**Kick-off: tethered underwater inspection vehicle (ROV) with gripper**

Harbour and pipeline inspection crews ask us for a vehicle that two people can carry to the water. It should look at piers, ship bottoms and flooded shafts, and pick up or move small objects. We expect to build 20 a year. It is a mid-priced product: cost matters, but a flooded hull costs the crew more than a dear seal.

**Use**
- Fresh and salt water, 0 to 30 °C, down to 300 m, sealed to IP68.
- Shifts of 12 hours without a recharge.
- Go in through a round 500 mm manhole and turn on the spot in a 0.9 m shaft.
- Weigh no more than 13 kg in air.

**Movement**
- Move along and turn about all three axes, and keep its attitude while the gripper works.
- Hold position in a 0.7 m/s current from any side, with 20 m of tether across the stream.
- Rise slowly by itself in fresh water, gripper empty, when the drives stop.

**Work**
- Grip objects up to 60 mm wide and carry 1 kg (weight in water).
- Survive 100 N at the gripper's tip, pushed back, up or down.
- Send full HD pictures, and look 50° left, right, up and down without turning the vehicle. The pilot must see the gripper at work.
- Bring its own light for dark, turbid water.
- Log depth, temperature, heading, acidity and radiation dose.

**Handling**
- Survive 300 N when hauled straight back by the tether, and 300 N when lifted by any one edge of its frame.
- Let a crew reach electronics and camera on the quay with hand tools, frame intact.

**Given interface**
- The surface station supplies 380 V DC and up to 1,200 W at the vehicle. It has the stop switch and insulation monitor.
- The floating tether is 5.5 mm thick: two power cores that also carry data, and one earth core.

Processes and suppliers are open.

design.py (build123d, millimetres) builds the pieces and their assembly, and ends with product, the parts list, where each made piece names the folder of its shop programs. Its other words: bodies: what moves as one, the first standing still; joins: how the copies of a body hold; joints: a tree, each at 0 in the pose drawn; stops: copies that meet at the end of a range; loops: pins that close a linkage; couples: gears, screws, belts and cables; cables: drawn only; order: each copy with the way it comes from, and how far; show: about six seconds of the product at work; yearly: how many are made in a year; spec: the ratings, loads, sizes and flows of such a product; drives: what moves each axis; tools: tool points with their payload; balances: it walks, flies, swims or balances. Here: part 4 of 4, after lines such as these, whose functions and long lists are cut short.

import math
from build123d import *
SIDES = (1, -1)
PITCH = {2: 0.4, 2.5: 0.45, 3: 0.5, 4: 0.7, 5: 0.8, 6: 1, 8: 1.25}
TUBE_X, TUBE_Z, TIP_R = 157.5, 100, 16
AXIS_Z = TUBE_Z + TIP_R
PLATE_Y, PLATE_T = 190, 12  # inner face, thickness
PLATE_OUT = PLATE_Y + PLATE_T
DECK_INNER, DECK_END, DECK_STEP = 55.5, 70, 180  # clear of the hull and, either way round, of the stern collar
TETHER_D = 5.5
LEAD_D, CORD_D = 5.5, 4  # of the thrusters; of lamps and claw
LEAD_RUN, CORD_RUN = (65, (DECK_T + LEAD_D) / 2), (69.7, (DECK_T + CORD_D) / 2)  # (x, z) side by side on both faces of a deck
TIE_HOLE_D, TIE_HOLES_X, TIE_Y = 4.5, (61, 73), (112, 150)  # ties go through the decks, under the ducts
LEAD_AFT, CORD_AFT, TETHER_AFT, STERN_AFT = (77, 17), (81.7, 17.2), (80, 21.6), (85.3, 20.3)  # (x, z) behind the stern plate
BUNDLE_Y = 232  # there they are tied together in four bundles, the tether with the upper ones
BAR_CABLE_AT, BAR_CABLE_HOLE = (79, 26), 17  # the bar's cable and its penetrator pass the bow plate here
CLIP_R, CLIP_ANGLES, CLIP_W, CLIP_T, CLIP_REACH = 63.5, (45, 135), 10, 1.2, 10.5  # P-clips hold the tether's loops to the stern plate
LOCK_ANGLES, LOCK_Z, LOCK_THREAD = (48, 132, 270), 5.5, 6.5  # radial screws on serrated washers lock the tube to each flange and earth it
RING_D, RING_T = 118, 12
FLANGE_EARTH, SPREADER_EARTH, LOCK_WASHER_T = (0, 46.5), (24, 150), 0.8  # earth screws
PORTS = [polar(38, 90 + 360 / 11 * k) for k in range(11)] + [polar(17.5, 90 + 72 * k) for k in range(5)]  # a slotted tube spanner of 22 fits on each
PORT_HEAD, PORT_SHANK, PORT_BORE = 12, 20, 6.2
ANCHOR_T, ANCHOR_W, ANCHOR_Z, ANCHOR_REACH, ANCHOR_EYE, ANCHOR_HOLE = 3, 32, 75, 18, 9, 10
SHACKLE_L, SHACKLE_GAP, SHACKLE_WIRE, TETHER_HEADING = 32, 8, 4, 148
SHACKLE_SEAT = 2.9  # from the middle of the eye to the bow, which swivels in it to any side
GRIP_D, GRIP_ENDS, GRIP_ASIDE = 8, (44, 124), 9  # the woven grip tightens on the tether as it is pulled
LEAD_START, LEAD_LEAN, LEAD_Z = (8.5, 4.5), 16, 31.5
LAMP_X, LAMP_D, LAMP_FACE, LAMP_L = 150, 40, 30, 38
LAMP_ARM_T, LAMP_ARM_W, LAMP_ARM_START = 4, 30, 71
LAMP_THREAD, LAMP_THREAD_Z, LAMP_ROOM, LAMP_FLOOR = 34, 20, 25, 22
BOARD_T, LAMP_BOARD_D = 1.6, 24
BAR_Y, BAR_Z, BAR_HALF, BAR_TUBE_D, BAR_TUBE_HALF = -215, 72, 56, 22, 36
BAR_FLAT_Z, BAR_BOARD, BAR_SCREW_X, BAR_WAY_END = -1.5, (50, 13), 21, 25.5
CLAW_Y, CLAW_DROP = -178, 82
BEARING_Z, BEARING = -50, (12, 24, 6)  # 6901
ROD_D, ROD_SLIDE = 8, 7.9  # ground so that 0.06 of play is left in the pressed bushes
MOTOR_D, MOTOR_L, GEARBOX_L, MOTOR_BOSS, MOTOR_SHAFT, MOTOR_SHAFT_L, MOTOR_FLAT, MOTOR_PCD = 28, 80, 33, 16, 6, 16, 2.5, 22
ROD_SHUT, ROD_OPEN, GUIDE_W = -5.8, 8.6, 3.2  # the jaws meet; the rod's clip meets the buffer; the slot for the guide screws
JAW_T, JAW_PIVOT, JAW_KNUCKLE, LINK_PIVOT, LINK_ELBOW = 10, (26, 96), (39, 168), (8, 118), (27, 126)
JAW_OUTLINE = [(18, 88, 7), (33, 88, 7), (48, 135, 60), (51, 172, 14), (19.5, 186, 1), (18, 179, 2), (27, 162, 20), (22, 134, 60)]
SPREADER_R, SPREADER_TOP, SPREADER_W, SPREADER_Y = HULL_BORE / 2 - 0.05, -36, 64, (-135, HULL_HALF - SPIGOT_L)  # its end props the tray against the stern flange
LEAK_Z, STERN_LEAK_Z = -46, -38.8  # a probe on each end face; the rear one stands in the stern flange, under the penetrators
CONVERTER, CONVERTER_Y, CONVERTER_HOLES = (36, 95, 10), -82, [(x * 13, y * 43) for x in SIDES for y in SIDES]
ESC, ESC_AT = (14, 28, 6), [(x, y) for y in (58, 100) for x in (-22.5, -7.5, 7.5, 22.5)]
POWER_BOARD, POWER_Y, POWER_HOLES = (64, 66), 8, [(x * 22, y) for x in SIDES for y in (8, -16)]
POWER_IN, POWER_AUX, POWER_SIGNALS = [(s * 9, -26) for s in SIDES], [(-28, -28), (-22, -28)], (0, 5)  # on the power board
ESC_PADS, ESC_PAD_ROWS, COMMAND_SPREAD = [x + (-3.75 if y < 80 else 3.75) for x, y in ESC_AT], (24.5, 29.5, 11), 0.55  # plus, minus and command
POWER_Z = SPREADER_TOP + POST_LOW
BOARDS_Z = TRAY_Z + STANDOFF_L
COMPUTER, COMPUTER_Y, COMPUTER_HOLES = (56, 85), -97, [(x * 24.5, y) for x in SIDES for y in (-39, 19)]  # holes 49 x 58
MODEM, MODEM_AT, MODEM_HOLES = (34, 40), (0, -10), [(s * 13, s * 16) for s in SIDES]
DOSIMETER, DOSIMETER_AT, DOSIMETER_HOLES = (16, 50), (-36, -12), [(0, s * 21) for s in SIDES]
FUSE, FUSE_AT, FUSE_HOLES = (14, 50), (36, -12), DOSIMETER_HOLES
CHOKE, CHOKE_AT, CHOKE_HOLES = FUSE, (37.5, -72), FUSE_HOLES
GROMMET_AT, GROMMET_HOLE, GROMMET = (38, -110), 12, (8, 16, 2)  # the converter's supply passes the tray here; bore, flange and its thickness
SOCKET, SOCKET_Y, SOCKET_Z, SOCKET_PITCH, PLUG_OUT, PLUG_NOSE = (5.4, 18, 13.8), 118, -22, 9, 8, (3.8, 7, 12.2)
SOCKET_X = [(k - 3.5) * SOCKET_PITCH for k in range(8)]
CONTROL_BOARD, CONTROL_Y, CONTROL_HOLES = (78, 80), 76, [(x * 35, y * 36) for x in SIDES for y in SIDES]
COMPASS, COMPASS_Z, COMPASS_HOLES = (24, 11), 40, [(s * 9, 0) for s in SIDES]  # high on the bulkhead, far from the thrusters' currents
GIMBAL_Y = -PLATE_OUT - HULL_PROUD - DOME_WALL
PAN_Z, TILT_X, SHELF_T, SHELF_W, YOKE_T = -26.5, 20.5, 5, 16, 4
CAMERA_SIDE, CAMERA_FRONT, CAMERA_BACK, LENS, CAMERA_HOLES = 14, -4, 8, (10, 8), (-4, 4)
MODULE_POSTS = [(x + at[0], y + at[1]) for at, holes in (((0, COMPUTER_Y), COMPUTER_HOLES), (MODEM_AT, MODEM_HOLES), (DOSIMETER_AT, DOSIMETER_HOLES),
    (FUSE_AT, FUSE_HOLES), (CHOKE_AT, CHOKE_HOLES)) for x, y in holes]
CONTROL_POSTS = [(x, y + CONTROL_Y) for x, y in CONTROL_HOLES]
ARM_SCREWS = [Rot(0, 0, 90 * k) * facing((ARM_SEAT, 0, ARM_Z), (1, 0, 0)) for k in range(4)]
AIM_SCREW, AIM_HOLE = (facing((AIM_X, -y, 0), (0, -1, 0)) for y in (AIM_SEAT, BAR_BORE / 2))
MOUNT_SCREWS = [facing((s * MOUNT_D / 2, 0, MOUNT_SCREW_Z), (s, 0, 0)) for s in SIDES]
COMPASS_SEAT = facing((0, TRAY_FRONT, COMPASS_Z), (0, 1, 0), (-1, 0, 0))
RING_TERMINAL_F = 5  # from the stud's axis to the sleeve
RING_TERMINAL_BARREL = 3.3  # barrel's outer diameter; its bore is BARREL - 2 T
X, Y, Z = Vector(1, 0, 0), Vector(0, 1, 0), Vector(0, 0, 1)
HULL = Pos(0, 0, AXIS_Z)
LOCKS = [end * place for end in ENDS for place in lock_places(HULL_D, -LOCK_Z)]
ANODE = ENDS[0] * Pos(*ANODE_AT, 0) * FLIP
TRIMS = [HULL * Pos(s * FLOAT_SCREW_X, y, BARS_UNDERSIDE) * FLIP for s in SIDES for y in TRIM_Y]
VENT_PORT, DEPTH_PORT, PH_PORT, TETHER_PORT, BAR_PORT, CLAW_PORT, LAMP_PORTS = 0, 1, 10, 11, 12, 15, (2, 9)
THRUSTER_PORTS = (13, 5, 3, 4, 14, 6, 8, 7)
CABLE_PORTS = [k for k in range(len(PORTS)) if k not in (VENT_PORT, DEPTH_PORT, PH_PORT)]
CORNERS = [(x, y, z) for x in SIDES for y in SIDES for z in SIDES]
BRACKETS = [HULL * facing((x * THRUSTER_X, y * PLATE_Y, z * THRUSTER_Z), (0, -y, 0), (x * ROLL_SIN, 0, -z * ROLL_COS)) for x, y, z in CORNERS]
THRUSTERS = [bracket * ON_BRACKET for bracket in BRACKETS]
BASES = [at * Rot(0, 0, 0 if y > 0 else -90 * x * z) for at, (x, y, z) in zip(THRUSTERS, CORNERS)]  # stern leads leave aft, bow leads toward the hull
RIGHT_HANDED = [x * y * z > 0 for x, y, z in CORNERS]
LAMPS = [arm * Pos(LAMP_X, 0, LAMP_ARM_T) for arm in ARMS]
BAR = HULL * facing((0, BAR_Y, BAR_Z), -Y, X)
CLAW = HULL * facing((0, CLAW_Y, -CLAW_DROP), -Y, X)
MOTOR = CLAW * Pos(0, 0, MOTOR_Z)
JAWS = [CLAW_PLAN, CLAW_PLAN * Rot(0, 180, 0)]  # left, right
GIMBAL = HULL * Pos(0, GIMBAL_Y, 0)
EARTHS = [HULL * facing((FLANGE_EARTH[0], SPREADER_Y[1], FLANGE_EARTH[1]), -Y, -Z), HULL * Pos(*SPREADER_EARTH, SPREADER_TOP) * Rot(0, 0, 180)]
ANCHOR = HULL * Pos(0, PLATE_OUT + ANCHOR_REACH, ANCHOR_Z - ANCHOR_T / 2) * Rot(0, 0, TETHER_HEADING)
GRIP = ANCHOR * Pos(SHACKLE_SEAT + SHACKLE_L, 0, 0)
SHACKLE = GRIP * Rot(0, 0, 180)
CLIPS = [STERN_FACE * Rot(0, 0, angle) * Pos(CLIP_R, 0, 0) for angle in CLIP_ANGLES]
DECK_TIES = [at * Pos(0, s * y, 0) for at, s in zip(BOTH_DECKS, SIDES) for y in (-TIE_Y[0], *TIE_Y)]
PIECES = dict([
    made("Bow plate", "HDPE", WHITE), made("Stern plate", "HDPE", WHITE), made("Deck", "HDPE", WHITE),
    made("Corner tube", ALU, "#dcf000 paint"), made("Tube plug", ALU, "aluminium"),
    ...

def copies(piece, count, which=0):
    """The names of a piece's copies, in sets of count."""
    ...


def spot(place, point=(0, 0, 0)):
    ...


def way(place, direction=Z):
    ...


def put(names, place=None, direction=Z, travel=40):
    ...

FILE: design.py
def tied(*names):
    return {"put": list(names), "in_place": "tied"}


def group(name, *steps):
    return {"group": name, "steps": list(steps)}


def hinge(name, on, place, point=(0, 0, 0), direction=Z, **more):
    return {"name": name, "type": "hinge", "on": on, "moves": name, "at": spot(place, point), "axis": way(place, direction), **more}


def propeller(k):
    return f"{'Right' if RIGHT_HANDED[k] else 'Left'} propeller-{RIGHT_HANDED[:k + 1].count(RIGHT_HANDED[k])}"


def thruster_steps(k):
    n, at = k + 1, THRUSTERS[k]
    return [
        group(f"rotor {n}", put(f"Rotor bell-{n}"), put(f"Rotor shaft-{n}", at, -Z, 50), put(f"Magnet ring-{n}", at, Z, 50),
            put(f"Thrust washer-{n}", at, Z, 50)),
        group(f"bracket {n}", put(f"Thruster bracket-{n}"), put(copies("Bracket insert", 2, k), BRACKETS[k], -Z, 15)),
        group(f"thruster {n}", put(f"Thruster base-{n}"), put(f"Stator-{n}", at, -Z, 25), put(f"Bush-{2 * n - 1}", at, Z, 15), put(f"Bush-{2 * n}", at, -Z, 15),
              put(f"@rotor {n}", at, -Z, 50), put(f"Shaft collar-{n}", at, Z, 15), put(f"Collar screw-{n}", at, X, 10),
              put(propeller(k), at, -Z, 30), put(f"Tail cone-{n}", at, -Z, 15), put(copies("Propeller screw", 2, k), at, -Z),
              put(f"Nose cone-{n}", at, Z, 20), put(copies("Nose screw", 2, k), at, Z, 35), put(f"Duct-{n}", at, -Z, 80),
              *[put(screw, at * seat, Z, 15) for screw, seat in zip(copies("Arm screw", 4, k), ARM_SCREWS)],
              put(copies("Foot insert", 4, k), at, X, 12), put(f"@bracket {n}", at, X, 20), put(copies("Foot screw", 4, k), at, X, 35), tied(f"Lead tie-{n}"))]


def lamp_steps(k):
    n, at = k + 1, LAMPS[k]
    return group(f"lamp {n}", put(f"Lamp housing-{n}"), put(f"Gland seal-{n}", at, -Z, 10), put(f"Gland-{n}", at, -Z, 20), put(f"Lamp pad-{n}", at, Z, 15),
                 put(f"Lamp board-{n}", at, Z, 15), put(copies("Lamp board screw", 2, k), at, Z, 20), put(f"Lamp seal-{n}", at, Z, 10), put(f"Lamp glass-{n}", at, Z, 10),
                 put(f"Lamp bezel-{n}", at, Z, 25),
                 put(f"Lamp arm-{n}", at, -Z, 20), put(copies("Lamp screw", 2, k), at, -Z, 20))


def earth_steps(k):
    n = k + 1
    return [put(names, EARTHS[k], Z, 12) for names in (f"Earth washer-{n}", [f"Earth ring-{n}", f"Earth sleeve-{n}"], f"Earth screw-{n}")]


def lock_steps(first):
    return [put(f"{piece}-{k + 1}", LOCKS[k], Z, 12) for k in range(first, first + len(LOCK_ANGLES)) for piece in ("Lock washer", "Lock screw")]


STANDOFFS = copies("Board standoff", len(CONTROL_POSTS)) + copies("Module standoff", len(MODULE_POSTS))
BOW_FLOATS, STERN_FLOATS = ([f"Shoulder float-{n}", f"Neck float-{n}", f"{end} float-1"] for n, end in ((1, "Bow"), (2, "Stern")))
PORT_FITTINGS = [*copies("Penetrator", len(CABLE_PORTS)), "Vent plug-1", "Depth sensor-1", "PH probe-1"]
ORDER = [
    *[step for k in range(8) for step in thruster_steps(k)],
    *[lamp_steps(k) for k in range(2)],
    group("lamp bar", put("Bar core-1"), put("Gland seal-4", BAR, X, 10), put("Gland-4", BAR, X, 20), put("Bar pad-1", BAR, Z, 15), put("Bar board-1", BAR, Z, 15),
          put(copies("Bar board screw", 2), BAR, Z, 20), put("Bar seal-1", BAR, X, 40), put("Bar seal-2", BAR, -X, 30), put("Bar tube-1", BAR, -X, 100),
          put("Right bar block-1", BAR, X, 40), put("Left bar block-1", BAR, -X, 30), put("Aim screw-1", BAR * AIM_SCREW, Z, 15)),
    group("spacer", put("Seal spacer-1"), put("Rod buffer-1", CLAW, -Z, 30)),
    # The X-ring goes up the greased rod's lead-in, and over tape that covers the slot; the spacer then pushes it into its seat, so no edge passes under its lips
    group("claw drive", put(["Gearbox-1", "Claw motor-1", "Motor shaft-1"]), put("Motor mount-1", CLAW, Z, 25), put(copies("Motor screw", 2), CLAW, Z),
        put("Drive nut-1", CLAW, Z),
          put("Nut screw-1", CLAW, X, 15), put(["Bearing inner ring-1", "Bearing outer ring-1"], CLAW, Z, 15), put("Circlip-1", CLAW, Z, 10),
              put("Claw rod-1", CLAW, Z, 30), put("Rod clip-1", CLAW, -X, 12), put("@spacer", CLAW, Z, 170), put("Rod seal-1", CLAW, Z, 140)),
    group("claw cap", put("Claw cap-1"), put("Claw seal-3", CLAW, Z, 20), put("Claw seal-4", CLAW, Z, 20), put("Gland seal-3", CLAW, -Z, 10),
        put("Gland-3", CLAW, -Z, 20)),
    group("head", put("Claw head-1"), put("Rod bush-2", CLAW, Z, 15)),
    group("claw", put("Claw nose-1"), put("Claw seal-1", CLAW, -Z), put("Claw seal-2", CLAW, -Z), put("Rod bush-1", CLAW, -Z, 60),
          put("@claw drive", CLAW, -Z, 190), *[put(screw, CLAW * seat, Z, 12) for screw, seat in zip(copies("Mount screw", 2), MOUNT_SCREWS)],
          put("Claw body-1", CLAW, -Z, 175), put("Claw hanger-1", CLAW, -Z, 50),
          put("@claw cap", CLAW, -Z), put("Claw cap screw-1", CLAW, X, 10), put("Claw cap screw-2", CLAW, -X, 10),
          put("Claw clamp-1", CLAW, Z, 170), put("Nose lock screw-1", CLAW, -Y, 20), put("Clamp bolt-1", CLAW, X, 30), put("Clamp nut-1", CLAW, -X, 15),
          put("@head", CLAW, Z, 50), put("Guide screw-1", CLAW, Y, 15), put("Guide screw-2", CLAW, -Y, 15), put("Crosshead-1", CLAW, Z, 20),
          put("Jaw-1", CLAW, -X), put("Jaw-2", CLAW, X), put(copies("Jaw pin", 2), CLAW, Y, 30), put(["Link-1", "Link-4"], CLAW, Y, 10),
          put(["Link-2", "Link-3"], CLAW, -Y, 10),
          put(copies("Link pin", 4), CLAW, Y, 25), *[put(clip, CLAW, X, 8) for clip in copies("Pin clip", 6)]),
    group("pillar", put("Pillar-1"), put(["Plunger body-1", "Plunger ball-1"], HULL, Z, 20)),
    group("tray", put("Tray-1"), put(STANDOFFS, HULL, -Z, 12), put("@pillar", HULL, Z, 10), put("Pillar screw-1", HULL, -Z, 15), put("Grommet-1", HULL, Z, 10)),
    group("power stage", put("Heat spreader-1"), put("Converter-1", HULL), put(copies("Converter screw", 4), HULL), put(copies("Speed controller", 8), HULL),
        put("Leak probe-1", HULL, -Y, 10), put("Leak probe-2", HULL, Y, 10), *earth_steps(1),
          put("Socket rack-1", HULL), put(copies("Rack screw", 2), HULL), put(copies("Thruster socket", 8), HULL, -Y, 15),
          put(copies("Short spacer", 4), HULL), put("Power board-1", HULL), put(copies("Long spacer", 4), HULL), put("@tray", HULL),
              put(copies("Stack screw", 4), HULL, Z, 45)),
    group("camera mount", put("Camera bracket-1"), put(["Servo case-1", "Servo output-1"], HULL), put(copies("Servo screw", 2), HULL),
        put("Pan yoke-1", HULL, Z, 20), put("Spline screw-1", HULL),
          put(["Servo case-2", "Servo output-2"], HULL, X, 30), put(copies("Servo screw", 2, 1), HULL, X, 25), put("Tilt cradle-1", HULL, -X, 20),
          put("Spline screw-2", HULL, -X, 25),
          put("Camera-1", HULL, -Y, 20), put(copies("Camera screw", 2), HULL, Y, 12), put("Compass-1", HULL, Y, 10),
          put(copies("Compass screw", 2), HULL, Y, 12)),
    group("electronics", put("Stern flange-1"), put("Hull seal-2", HULL, -Y, 20), put("Hull seal-1", HULL, -Y, 20), *earth_steps(0),
          put("Anode-1", ANODE, Z, 10), put("Anode screw-1", ANODE, Z, 25), put(copies("Tray post", 2), HULL, -Y, 15),
          put("@power stage", HULL, -Y, 20), put(copies("Tray screw", 2), HULL, -Y, 12), put("@camera mount", HULL, -Y, 20),
          put(copies("Bulkhead screw", 2), HULL, Z, 15),
          put(["Control board-1", "Computer-1", "Modem-1", "Dosimeter-1", "Fuse holder-1", "Line choke-1"], HULL, Z, 25),
          put([*copies("Board screw", 4), *copies("Module screw", len(MODULE_POSTS))], HULL, Z, 25)),
    group("hull", put("Bow flange-1"), put("Hull seal-4", HULL, Y, 20), put("Hull seal-3", HULL, Y, 20), put("Face seal-1", HULL, -Y, 10),
        put("Dome-1", HULL, -Y, 10),
          put("Dome ring-1", HULL, -Y, 55), put(copies("Ring screw", 6, 1), HULL, -Y, 25), put("Hull tube-1", HULL, Y, 35), *lock_steps(len(LOCK_ANGLES))),
    *[group(f"tube {k + 1}", put(f"Corner tube-{k + 1}"), put(f"Tube plug-{k + 1}", HULL, Y, 25), put(f"Tube plug-{k + 5}", HULL, -Y, 25)) for k in range(4)],
    group("top float", put("Fairing-1"), *[put(block, HULL, -Z, 90) for block in copies("Top float", 3) + BOW_FLOATS + STERN_FLOATS]),
    *[group(f"side float {n}", put(f"Side float-{n}"), put([f"Belly float-{n}", f"Chest float-{n}"], HULL, -Z, 10)) for n in (1, 2)],
    put("Stern plate-1"), put("@electronics", HULL, -Y, 70), put("Tether bracket-1", HULL, Y, 30), put(copies("Hull screw", 6), HULL, Y, 25),
    *[put(f"@tube {k + 1}", HULL, -Y, 20) for k in range(4)], put(copies("Tube washer", 4), HULL, Y, 10), put(copies("Tube screw", 4), HULL, Y, 25),
    put("Deck-1", HULL, X, 60), put("Deck-2", HULL, -X, 60), put(copies("Deck screw", 4), HULL, Y),
    put("Bow plate-1", HULL, -Y, 80), put(copies("Tube washer", 4, 1), HULL, -Y, 10), put(copies("Tube screw", 4, 1), HULL, -Y, 25),
    put("@lamp 1", HULL, -Y, 20), put("@lamp 2", HULL, -Y, 20), put(copies("Deck screw", 4, 1), HULL, -Y),
    put("@lamp bar", HULL, -Y, 30), put(copies("Block screw", 2), HULL, -Y, 30), put(copies("Block nut", 2), HULL, Y, 10),
    put("@side float 1", HULL, -Z, 70), put("@side float 2", HULL, -Z, 70), put(copies("Float sleeve", 4), HULL, -Z), put(copies("Float bar", 2), HULL, -Z, 30),
    put(copies("Float washer", 4), HULL, Z, 10), put(copies("Float screw", 4), HULL, Z, 60),
    put("@claw", HULL, -Z, 70), put(copies("Clamp washer", 2), HULL, -Y, 10), put(copies("Clamp screw", 2), HULL, -Y, 40),
    put(copies("Clamp washer", 2, 1), HULL, Y, 15), put(copies("Clamp screw nut", 2), HULL, Y, 15),
    put(copies("Hanger washer", 2), HULL, -Z, 10), put(copies("Hanger screw", 2), HULL, -Z, 25),
    *[step for k, (x, y, z) in enumerate(CORNERS) for step in ({"put": [f"@thruster {k + 1}"], "path": [[0, 0, 20 * z], [-12 * x, 0, 20 * z], [0, 0, 90 * z]]},
        put(copies("Bracket screw", 2, k), HULL, y * Y, 25))],
    {"put": ["Shackle bow-1"], "turn": {"at": spot(SHACKLE, (SHACKLE_L - (SHACKLE_GAP + SHACKLE_WIRE) / 2, 0, 0)), "axis": way(ANCHOR, Y), "angle": 90},
     "path": [way(ANCHOR, -SHACKLE_SEAT * X), [0, 0, 45]]},
    put(["Tether grip-1", "Tether sleeve-1"], GRIP, X, 20), put("Shackle pin-1", HULL, Z, 25),
    # Each cable's potted penetrator goes through its hole in the stern plate, and is nutted into the cap while that hangs free on the outside loops.
    # The tails go in through the flange, take their plugs' housings, and are plugged in from above: neither tube nor fairing is on yet.
    group("stern cap", put("Stern cap-1"), put(copies("Port seal", len(PORTS)), HULL, Y, 10), put(PORT_FITTINGS, HULL, Y),
        put(copies("Port nut", len(PORTS)), HULL, -Y, 15)),
    put("Cap seal-1", HULL, Y, 10), put("@stern cap", HULL, Y, 20), put(copies("Ring screw", 6), HULL, Y, 25),
    {"put": copies("Thruster plug", 8), "path": [[0, PLUG_NOSE[1] + 1, 0], [0, 0, 25], [0, -12, 0], [0, 0, 110]]},
    put(copies("Tether clip", 2), HULL, Y, 15), put(copies("Clip screw", 2), HULL, Y, 20),
    tied(*copies("Deck tie", len(DECK_TIES)), "Right lamp tie-1", "Left lamp tie-1", *copies("Upper tie", 2), *copies("Lower tie", 2)),
    put("@hull", HULL, -Y, 440), *lock_steps(0),  # with these three screws out, the jack screws draw dome and tube off as one
    put("@top float", HULL, Z, 90), put(copies("Cleat", 2), HULL, Z, 10), put(copies("Cleat screw", 4), HULL, Z, 20),
    put(copies("Trim weight", len(TRIMS)), HULL, -Z, 30), put(copies("Trim screw", len(TRIMS)), HULL, -Z, 25),
]


def cable(d, finish, *corners, bend=3.3):
    """A cable on the frame: straight runs between corners given about the hull's axis, joined by bends of so many diameters' radius."""
    points = [Vector(corner) + Z * AXIS_Z for corner in corners]
    runs = [(b - a).normalized() for a, b in zip(points, points[1:])]
    through = [(points[0], runs[0])]
    for corner, before, after in zip(points[1:], runs, runs[1:]):
        reach = bend * d * math.tan(math.radians(before.get_angle(after)) / 2)
        through += [(corner - before * reach, before), (corner + after * reach, after)]
    through.append((points[-1], runs[-1]))
    return {"d": d, "finish": finish, "through": [["frame", [round(v, 2) for v in at], [round(v, 4) for v in heading]] for at, heading in through]}


def cores(d, finishes, *corners, aside=X):
    """Loose cores that run side by side."""
    return [cable(d, f"{finish} rubber", *[Vector(corner) + aside * (k - (len(finishes) - 1) / 2) * 1.05 * d for corner in corners]) for k,
        finish in enumerate(finishes)]


def about_hull(place, point):
    return Vector(spot(place, point)) - Z * AXIS_Z


def port(k, y):
    return -PORTS[k][0], y, PORTS[k][1]


def along_deck(x, z, run, aft, first):
    """On the side x and the face z of a deck, from its first tie to the last, and out through the stern plate."""
    early = 2 * (run == CORD_RUN)  # the thin cable is on the inside of the first bend
    return [(x * run[0], first, z * run[1]), (x * run[0], TIE_Y[1] + 10 - early, z * run[1]), (x * aft[0], DECK_STEP + 2 - early, z * aft[1])]


def cord_to_port(x, z, number):
    """The upper ones turn in behind the leads, the lower ones before them."""
    y = 260 if z > 0 else 246
    return [(x * CORD_AFT[0], y, z * CORD_AFT[1]), *[(x * 74, y, 6)] * (z < 0), port(number, y)]


def thruster_cable(k):
    (x, y, z), number = CORNERS[k], THRUSTER_PORTS[k]
    lean = LEAD_START[0] + (LEAD_Z - LEAD_START[1]) * math.tan(math.radians(LEAD_LEAN))
    start = [about_hull(BASES[k], point) for point in ((LEAD_START[0], 0, LEAD_START[1]), (lean, 0, LEAD_Z), (52 if y > 0 else 56, 0, LEAD_Z))]
    if y > 0:
        outside = [*[(x * STERN_AFT[0], along, z * STERN_AFT[1]) for along in (BUNDLE_Y - 15, 267)], port(number, 267)]
    else:
        outside = [(x * 57, -156, z * 20), *along_deck(x, z, LEAD_RUN, LEAD_AFT, -135), (x * LEAD_AFT[0], 254, z * LEAD_AFT[1]), port(number, 254)]
    socket, tail = x * SOCKET_X[4 + (0, 1, 3, 2)[k % 4]], SOCKET_Y + SOCKET[1] + PLUG_OUT
    return cable(LEAD_D, "black rubber", *start, *outside, port(number, 186), (socket, tail + 10, SOCKET_Z), (socket, tail, SOCKET_Z))


def socket_lead(x, y):
    """From the speed controller at (x, y); those of the front row pass between the supply wires of the rear one."""
    socket = math.copysign(SOCKET_X[4 + 2 * (abs(x) > ESC[0]) + (y < 80)], x)
    return cable(3.7, "black rubber", (x, y + 2, SPREADER_TOP + ESC[2]), (socket, y + 12, SOCKET_Z), (socket, SOCKET_Y, SOCKET_Z))


BOARD_TOP = BOARDS_Z + BOARD_T
SOCKETS = {"lamp 1": (27, 32), "lamp 2": (-27, 32), "lamp 3": (15, 32), "claw": (-15, 32), "depth": (3, 33), "pH": (-27, 19), "leak": (29, 19),
    "stern leak": (3, 26), "supply": (-22, -33), "speed": (0, -33), "computer": (21, -33), "modem": (-30, -25), "compass": (-31, 9), "pan": (30, -20),
    "tilt": (30, -10), "dose": (-30, -18)}  # on the control board


def plugged(name, high):
    x, y = SOCKETS[name]
    return (x, y + CONTROL_Y, high), (x, y + CONTROL_Y, BOARD_TOP)

def lamp_cable(k):
    """Along the bow plate to the deck: the right one runs under it, the left one on it."""
    x, z, behind = SIDES[k], -SIDES[k], -PLATE_Y + 8
    return cable(CORD_D, "black rubber", (x * LAMP_X, -PLATE_OUT - LAMP_ARM_T - LAMP_FLOOR, 0), (x * LAMP_X, behind, 0), (x * 112, behind, z * CORD_RUN[1]),
        *along_deck(x, z, CORD_RUN, CORD_AFT, -162), *cord_to_port(x, z, LAMP_PORTS[k]), port(LAMP_PORTS[k], 150),
        *plugged(f"lamp {k + 1}", 16))


def tether_loop(k):
    """Through a clip on the stern plate, then aft along that side's bundle."""
    x = -SIDES[k]
    return [*[about_hull(CLIPS[k], (0, along * SIDES[k], TETHER_D / 2 + CLIP_T)) for along in (22, -16)],
        *[(x * TETHER_AFT[0], y, TETHER_AFT[1]) for y in (BUNDLE_Y - 14, BUNDLE_Y + 8)], (x * 83, 258, 31), (x * 70, 276, 37)]


TETHER_START = [about_hull(GRIP, (along, -GRIP_ASIDE, 0)) for along in (GRIP_ENDS[1] + 16, 0)]
CAMERA_LOOP, THREE_CORES = GIMBAL_Y + CAMERA_BACK, ("brown", "red", "orange")
#   The tether just floats: 3 x 0.75 mm2 of copper-clad aluminium in PP, UHMWPE fibre and a foamed PUR jacket weigh 23.5 g/m and displace 23.8
#   Fuse holder -> modem's coupler; fuse holder -> a choke in each line, which keeps the carrier out of the converter and its noise off the line -> converter.
#   The third core earths the stern flange and the heat spreader; the lock screws carry the earth on to the tube and the bow flange.
# 12 V 100 A: converter -> 6 mm2 in PTFE -> power board -> eight fuses of 15 A -> speed controllers, which draw 9.4 A each and limit that to 11 A (94 A with the rest)
#   -> sockets in the rack -> thruster cables (3 x 0.75 mm2, 5.5 across, in PUR, potted in the base) -> stators.
#   A stator takes 10.5 A at 3300 rpm (8.7 A rms in each lead), and 17.5 A for the moment of a start; its controller cuts out on a stall.
#   Cables of several cores are drawn as one; inside the hull they lose their jackets, and they end in plugs there and in the claw
# 12 V 6 A: power board's fuse -> control board -> resettable fuse, shunt and H-bridge (1.8 A limit) -> claw cable -> claw motor;
#   three resettable fuses and switches in the plus -> lamp cables, 0.8 A each.
# 5 V 3 A: control board's step-down converter -> computer, modem, pan servo, tilt servo and dosimeter, each by its own lead; computer -> USB lead -> camera.
# 3.3 V 0.2 A: microcontroller, inertial sensor, compass, depth sensor, pH probe and two leak probes.
#   The speed commands pass through the power board; a watchdog ends them.
CABLES = [
    *[thruster_cable(k) for k in range(8)],
    *[lamp_cable(k) for k in range(2)],
    cable(CORD_D, "light grey rubber", about_hull(BAR, (BAR_WAY_END, 0, 0)), about_hull(BAR, (BAR_CABLE_AT[0], 0, 0)),
        *[(BAR_CABLE_AT[0], y, BAR_CABLE_AT[1]) for y in (BAR_Y, -PLATE_Y + 2)], *along_deck(1, 1, CORD_RUN, CORD_AFT, -162),
        *cord_to_port(1, 1, BAR_PORT), port(BAR_PORT, 170), (15, 140, 15), *plugged("lamp 3", 15)),
    cable(CORD_D, "black rubber", about_hull(MOTOR, (0, 0, -MOTOR_L - 2)), (0, 60, -CLAW_DROP), (-28, 100, -54), (-68, 118, -22),
        *along_deck(-1, -1, CORD_RUN, CORD_AFT, 134), *cord_to_port(-1, -1, CLAW_PORT), port(CLAW_PORT, 172), (-15, 140, 17),
        *plugged("claw", 17)),
    cable(TETHER_D, "yellow rubber", *[(x, y, ANCHOR_Z) for x, y in ((-750, 290), (-570, 246), (-440, 310), (-320, 338), (-210, 344))], *TETHER_START,
        (0, 232, 65), *tether_loop(1), (46, 277, 44), (24, 264, 50), (6, 238, 55),
        *tether_loop(0), (-44, 279, 32), (-18, 270, 24), port(TETHER_PORT, 250), port(TETHER_PORT, 176), (0, 140, 30),
        (FUSE_AT[0] - 2, 32, 30), (FUSE_AT[0], FUSE_AT[1] + 17, BOARD_TOP + 10)),
    *cores(1.6, ("orange", "blue"), (FUSE_AT[0], FUSE_AT[1] - 17, BOARD_TOP + 8), (CHOKE_AT[0], CHOKE_AT[1] + 17, BOARD_TOP + 8)),
    *cores(1.6, ("orange", "blue"), (CHOKE_AT[0], CHOKE_AT[1] - 17, BOARD_TOP + 8), (*GROMMET_AT, BOARD_TOP + 8), (*GROMMET_AT, -19),
        (4, CONVERTER_Y - 42.5, -19), (4, CONVERTER_Y - 42.5, SPREADER_TOP + 7), aside=X - Y),
    *cores(1.3, ("orange", "blue"), (FUSE_AT[0], FUSE_AT[1] - 12, BOARD_TOP + 12), (FUSE_AT[0], FUSE_AT[1] - 12, 21), (10, MODEM_AT[1] + 5, 21),
        (10, MODEM_AT[1] + 5, BOARD_TOP + 9), aside=Y),
    *[cable(3.8, colour, (s * 4, CONVERTER_Y + 42.5, SPREADER_TOP + 7), (s * 6.5, -29, -17), (x, y + POWER_Y, POWER_Z + BOARD_T))
      for s, (x, y), colour in zip(SIDES, POWER_IN, ("red rubber", "black rubber"))],
    *[cable(d, colour, (across * pad, POWER_Y + row, POWER_Z + BOARD_T), (across * pad + shift, POWER_Y + row + 6, -20 if y < 80 else -13),
        *[(x + shift, y - 24, -13)] * (y > 80), (x + shift, y - 5, SPREADER_TOP + ESC[2]))
      for pad, (x, y) in zip(ESC_PADS, ESC_AT)
      for row, (d, colour, across, shift) in zip(ESC_PAD_ROWS,
          ((2, "red rubber", 1, -2.2), (2, "black rubber", 1, 0), (1, "white rubber", COMMAND_SPREAD, 2)))],
    *[socket_lead(x, y) for x, y in ESC_AT],
    *[cable(2, colour, (x, y + POWER_Y, POWER_Z + BOARD_T), (x, y + POWER_Y, -16), (-14 + aside, -12 - aside, -16), (-13 + aside, 28, -16), (-13 + aside, 28, 20),
        *[Vector(point) + X * 2 * aside for point in plugged("supply", 20)])
      for (x, y), colour, aside in zip(POWER_AUX, ("red rubber", "black rubber"), (-1, 1))],
    cable(1.2, "grey rubber", (POWER_SIGNALS[0], POWER_SIGNALS[1] + POWER_Y, POWER_Z + BOARD_T), (0, POWER_SIGNALS[1] + POWER_Y, -16), (0, 28, -16),
        (0, 28, 10), *plugged("speed", 10)),
    cable(3.5, "grey rubber", *plugged("computer", 26)[::-1], (-24.5, COMPUTER_Y, 26), (-24.5, COMPUTER_Y, BOARD_TOP + 8.5)),
    cable(3.2, "blue rubber", (4, MODEM_AT[1] - 19.5, BOARD_TOP + 6), (4, -38, BOARD_TOP + 6), (-18, -46, BOARD_TOP + 6),
        (-18, COMPUTER_Y + 42.5, BOARD_TOP + 6)),
    *cores(1.2, ("red", "black"), *plugged("modem", 16)[::-1], (MODEM_AT[0] - 11, MODEM_AT[1] + 13, 16), (MODEM_AT[0] - 11, MODEM_AT[1] + 13, BOARD_TOP + 6)),
    cable(2, "grey rubber", *plugged("compass", 30)[::-1], (-24, -110, 34), (0, -132, COMPASS_Z - 3), about_hull(HULL * COMPASS_SEAT, (0, -3, BOARD_T + 4))),
    *cores(1, THREE_CORES, *plugged("dose", 14)[::-1], (DOSIMETER_AT[0] + 2, DOSIMETER_AT[1] + 14, 14),
        (DOSIMETER_AT[0] + 2, DOSIMETER_AT[1] + 14, BOARD_TOP + 6)),
    *[cable(3, "grey rubber", port(k, PLATE_OUT + RING_T - PORT_SHANK), port(k, 150), *plugged(name, 22))
      for k, name in ((DEPTH_PORT, "depth"), (PH_PORT, "pH"))],
    *cores(0.9, ("red", "black"), (0, SPREADER_Y[0] - 2, LEAK_Z), (0, SPREADER_Y[0] - 7, LEAK_Z + 3), (29, SPREADER_Y[0] - 7, -25), (29, -120, -12),
        (29, 28, -12), (12, 28, -12), (12, 28, 11), *plugged("leak", 11)),
    *cores(0.9, ("red", "black"), (0, SPREADER_Y[1] + 2, STERN_LEAK_Z), (0, SPREADER_Y[1] + 8, STERN_LEAK_Z), (0, SPREADER_Y[1] + 8, -8), (8, 124, 0), (8, 116, 12),
        *plugged("stern leak", 12)),
    *[cable(2, "#9cc020 rubber", *[about_hull(at, (along, 0, LOCK_WASHER_T + RING_TERMINAL_BARREL / 2)) for along in (RING_TERMINAL_F, 24)], *run, (0, 140, 30))
      for at, run in zip(EARTHS, ([(-12, 146, 14), (-14, 138, 29)], [(0, SPREADER_EARTH[1], 10)]))],
    *cores(0.9, THREE_CORES, *plugged("pan", 22)[::-1], (12, -164, 22), (12, -166, PAN_Z + 5), (11, GIMBAL_Y + 27, PAN_Z + 5), (0, GIMBAL_Y + 25, PAN_Z + 5),
        (0, GIMBAL_Y + 15, PAN_Z + 3)),
]
USB_SOCKET = (0, COMPUTER_Y + 42.5, BOARD_TOP + 12)
# The leads of the tilt servo and the camera each lie in a loose bight in the bow flange, which pays out as the camera turns
TILT_BIGHT = [(22, y, z) for y, z in ((-178, 14), (-171, 17), (-171, -8), (-163, -8), (-163, 24))]
USB_BIGHT = [(-12, -184, 12), (-32, -178, 12), (-32, -162, 2), (-26, -156, 24)]
for leads, body, start in ((cores(0.9, THREE_CORES, *TILT_BIGHT, *plugged("tilt", 24)), "pan", (TILT_X + 8, GIMBAL_Y + 15, 0)),
    ([cable(2.4, "black rubber", *USB_BIGHT, (0, -120, 31), (0, -44, 31), (0, -44, USB_SOCKET[2]), USB_SOCKET)], "tilt", (0, CAMERA_LOOP, 5.5))):
    for k, lead in enumerate(leads):
        beside = HULL * Pos(0.95 * (k - (len(leads) - 1) / 2), 0, 0)
        lead["through"].insert(0, [body, spot(beside, start), list(Y)])
        CABLES.append(lead)

# The claw's 500 N takes 0.41 N m. The controller reads the motor's current and stops it at 0.5 N m on a grip, and at 0.3 N m on the buffer;
# the whole of the bridge's limit is kept for backing off.
ROD_LEAD, CLAW_RATED, CLAW_PEAK = PITCH[ROD_D] / 360, 0.6, 0.7
product = {
    "name": "Tethered inspection ROV with claw",
    "yearly": 20,
    "pieces": PIECES,
    "balances": True,
    "bodies": {
        "frame": ["Hull tube-1"],
        "shackle": ["Shackle bow-1", "Shackle pin-1", "Tether grip-1", "Tether sleeve-1"],
        **{f"propeller {k + 1}": [propeller(k), *copies("Propeller screw", 2, k), *[f"{piece}-{k + 1}" for piece in
           ("Rotor bell", "Magnet ring", "Rotor shaft", "Thrust washer", "Shaft collar", "Collar screw", "Tail cone")]] for k in range(8)},
        "pan": ["Servo output-1", "Pan yoke-1", "Spline screw-1", "Servo case-2", "Servo screw-3", "Servo screw-4"],
        "tilt": ["Servo output-2", "Tilt cradle-1", "Spline screw-2", "Camera-1", "Camera screw-1", "Camera screw-2"],
        "claw screw": ["Motor shaft-1", "Drive nut-1", "Nut screw-1", "Bearing inner ring-1", "Circlip-1"],
        "claw rod": ["Claw rod-1", "Rod clip-1", "Crosshead-1", "Link pin-1", "Link pin-2", "Pin clip-3", "Pin clip-4"],
        "left jaw": ["Jaw-1", "Link pin-3", "Pin clip-5"], "right jaw": ["Jaw-2", "Link pin-4", "Pin clip-6"],
        "left links": ["Link-1", "Link-2"], "right links": ["Link-3", "Link-4"],
    },
    # The brass inserts are melted in, not pressed; screws in turning or shaking pieces and the crosshead take threadlocker
    # Wet screws in aluminium go in with jointing compound; the claw's screw runs in lithium grease with MoS2
    "joins": [
        *[[f"Tube plug-{k + 1}", f"Corner tube-{k % 4 + 1}", "glue"] for k in range(8)],
        *[[block, "Fairing-1", "glue"] for block in copies("Top float", 3)],
        *[[block, before, "glue"] for row in (["Top float-1", *BOW_FLOATS], ["Top float-3", *STERN_FLOATS]) for before, block in zip(row, row[1:])],
        *[[f"{name} float-{n}", f"Side float-{n}", "glue"] for n in (1, 2) for name in ("Belly", "Chest")],
        *[join for k, n in enumerate(range(1, 9)) for join in (
            [f"Stator-{n}", f"Thruster base-{n}", "glue"], [f"Magnet ring-{n}", f"Rotor bell-{n}", "glue"], [f"Rotor shaft-{n}", f"Rotor bell-{n}", "press"],
            *[[name, f"Thruster base-{n}", "press"] for name in copies("Bush", 2, k)], *[[name, f"Duct-{n}", "press"] for name in copies("Foot insert", 4, k)],
            *[[name, f"Thruster bracket-{n}", "press"] for name in copies("Bracket insert", 2, k)])],
        *[join for n in range(1, 9) for join in ([f"Lead tie-{n}", f"Thruster base-{n}", "tie"], [f"Thruster socket-{n}", "Socket rack-1", "glue"])],
        *[[name, f"Deck-{n}", "tie"] for n, side in ((1, "Right"), (2, "Left")) for name in (*copies("Deck tie", 3, n - 1), f"{side} lamp tie-1")],
        *[[name, "Tray-1", "press"] for name in STANDOFFS],
        *[[name, "Heat spreader-1", "glue"] for name in copies("Speed controller", 8) + copies("Leak probe", 2)],
        ["Claw clamp-1", "Claw body-1", "clamp"], ["Bearing inner ring-1", "Drive nut-1", "press"],
        ["Rod bush-1", "Claw nose-1", "press"], ["Rod bush-2", "Claw head-1", "press"], ["Rod buffer-1", "Seal spacer-1", "glue"],
        ["Pan yoke-1", "Servo output-1", "press"], ["Tilt cradle-1", "Servo output-2", "press"],
    ],
    "joints": [
        *[hinge(f"propeller {k + 1}", "frame", at) for k, at in enumerate(THRUSTERS)],
        {**hinge("shackle", "frame", ANCHOR, (SHACKLE_SEAT, 0, 0), X, slack=True), "type": "ball"},
        hinge("pan", "frame", GIMBAL, range=[-60, 60]), hinge("tilt", "pan", GIMBAL, direction=X, range=[-60, 60]),
        hinge("claw screw", "frame", CLAW, (0, 0, BEARING_Z), range=[-ROD_OPEN / ROD_LEAD, -ROD_SHUT / ROD_LEAD]),
        {"name": "claw rod", "type": "slide", "on": "frame", "moves": "claw rod", "at": spot(CLAW), "axis": way(CLAW), "range": [ROD_SHUT, ROD_OPEN]},
        *[hinge(f"{side} jaw", "frame", at, JAW_PIVOT) for side, at in zip(("left", "right"), JAWS)],
        *[hinge(f"{side} links", "claw rod", at, LINK_PIVOT) for side, at in zip(("left", "right"), JAWS)],
    ],
    "loops": [{"between": [f"{side} links", f"{side} jaw"], "at": spot(at, JAW_KNUCKLE), "axis": way(at)} for side, at in zip(("left", "right"), JAWS)],
    "couples": [{"follows": "claw rod", "drive": "claw screw", "ratio": -ROD_LEAD, "between": ["Claw rod-1", "Drive nut-1"]}],
    "stops": [{"joint": "claw rod", "at": ROD_SHUT, "between": ["Jaw-1", "Jaw-2"]},
        {"joint": "claw rod", "at": ROD_OPEN, "between": ["Rod clip-1", "Rod buffer-1"]}],
    "drives": [
        *[{"joint": f"propeller {n}", "by": [f"Stator-{n}", f"Magnet ring-{n}"], "rated": 0.18, "peak": 0.3, "speed": 19800} for n in range(1, 9)],
        *[{"joint": name, "by": [f"Servo case-{n}", f"Servo output-{n}"], "rated": 0.023, "peak": 0.07, "speed": 500} for n, name in ((1, "pan"), (2, "tilt"))],
        {"joint": "claw screw", "by": ["Gearbox-1", "Motor shaft-1"], "rated": CLAW_RATED, "peak": CLAW_PEAK, "speed": 900},
    ],
    "tools": [{"on": "Claw head-1", "at": spot(CLAW, (0, 0, JAW_KNUCKLE[1])), "payload_kg": 1}],
    "cables": CABLES,
    "order": ORDER,
    "show": [
        {"move": {"claw screw": -ROD_OPEN / ROD_LEAD, "pan": 55, **{f"propeller {k + 1}": 720 for k in range(8)}}, "seconds": 2.8},
        {"light": True, "seconds": 0.3},
        {"move": {"pan": -55, "tilt": -40, **{f"propeller {k + 1}": 1260 for k in range(8)}}, "seconds": 1.4},
        {"move": {"claw screw": -ROD_SHUT / ROD_LEAD, "pan": 0, "tilt": 50, **{f"propeller {k + 1}": 2340 for k in range(8)}}, "seconds": 4.7},
    ],
    "spec": {
        "grams": 10500,
        "volts": 380, "watts": 1200, "ip": 68,
        "work": [{"drive": "claw screw", "by": "motor", "out": "claw rod", "travel": 14, "newtons": 500, "rated": 1000 * CLAW_RATED}],
        "loads": [
            {"on": "Tether bracket-1", "newtons": 300, "way": [0, 1, 0], "at": spot(ANCHOR)},  # hauled out by its tether
            {"on": "Jaw-1", "newtons": 100, "way": [0, 1, 0], "at": spot(JAWS[0], JAW_OUTLINE[4][:2])},  # driven into its work
            *[{"on": "Jaw-1", "newtons": 100, "way": [0, 0, s], "at": spot(JAWS[0], JAW_OUTLINE[4][:2])} for s in SIDES],  # set down on it, or caught under an edge
            {"on": "Corner tube-1", "newtons": 300, "way": [0, 0, 1], "at": spot(HULL, (TUBE_X, 0, TUBE_Z))},  # swung aboard by one tube
            {"on": "Duct-1", "newtons": 20, "way": way(THRUSTERS[0]), "at": spot(THRUSTERS[0])},
        ],
    },
}
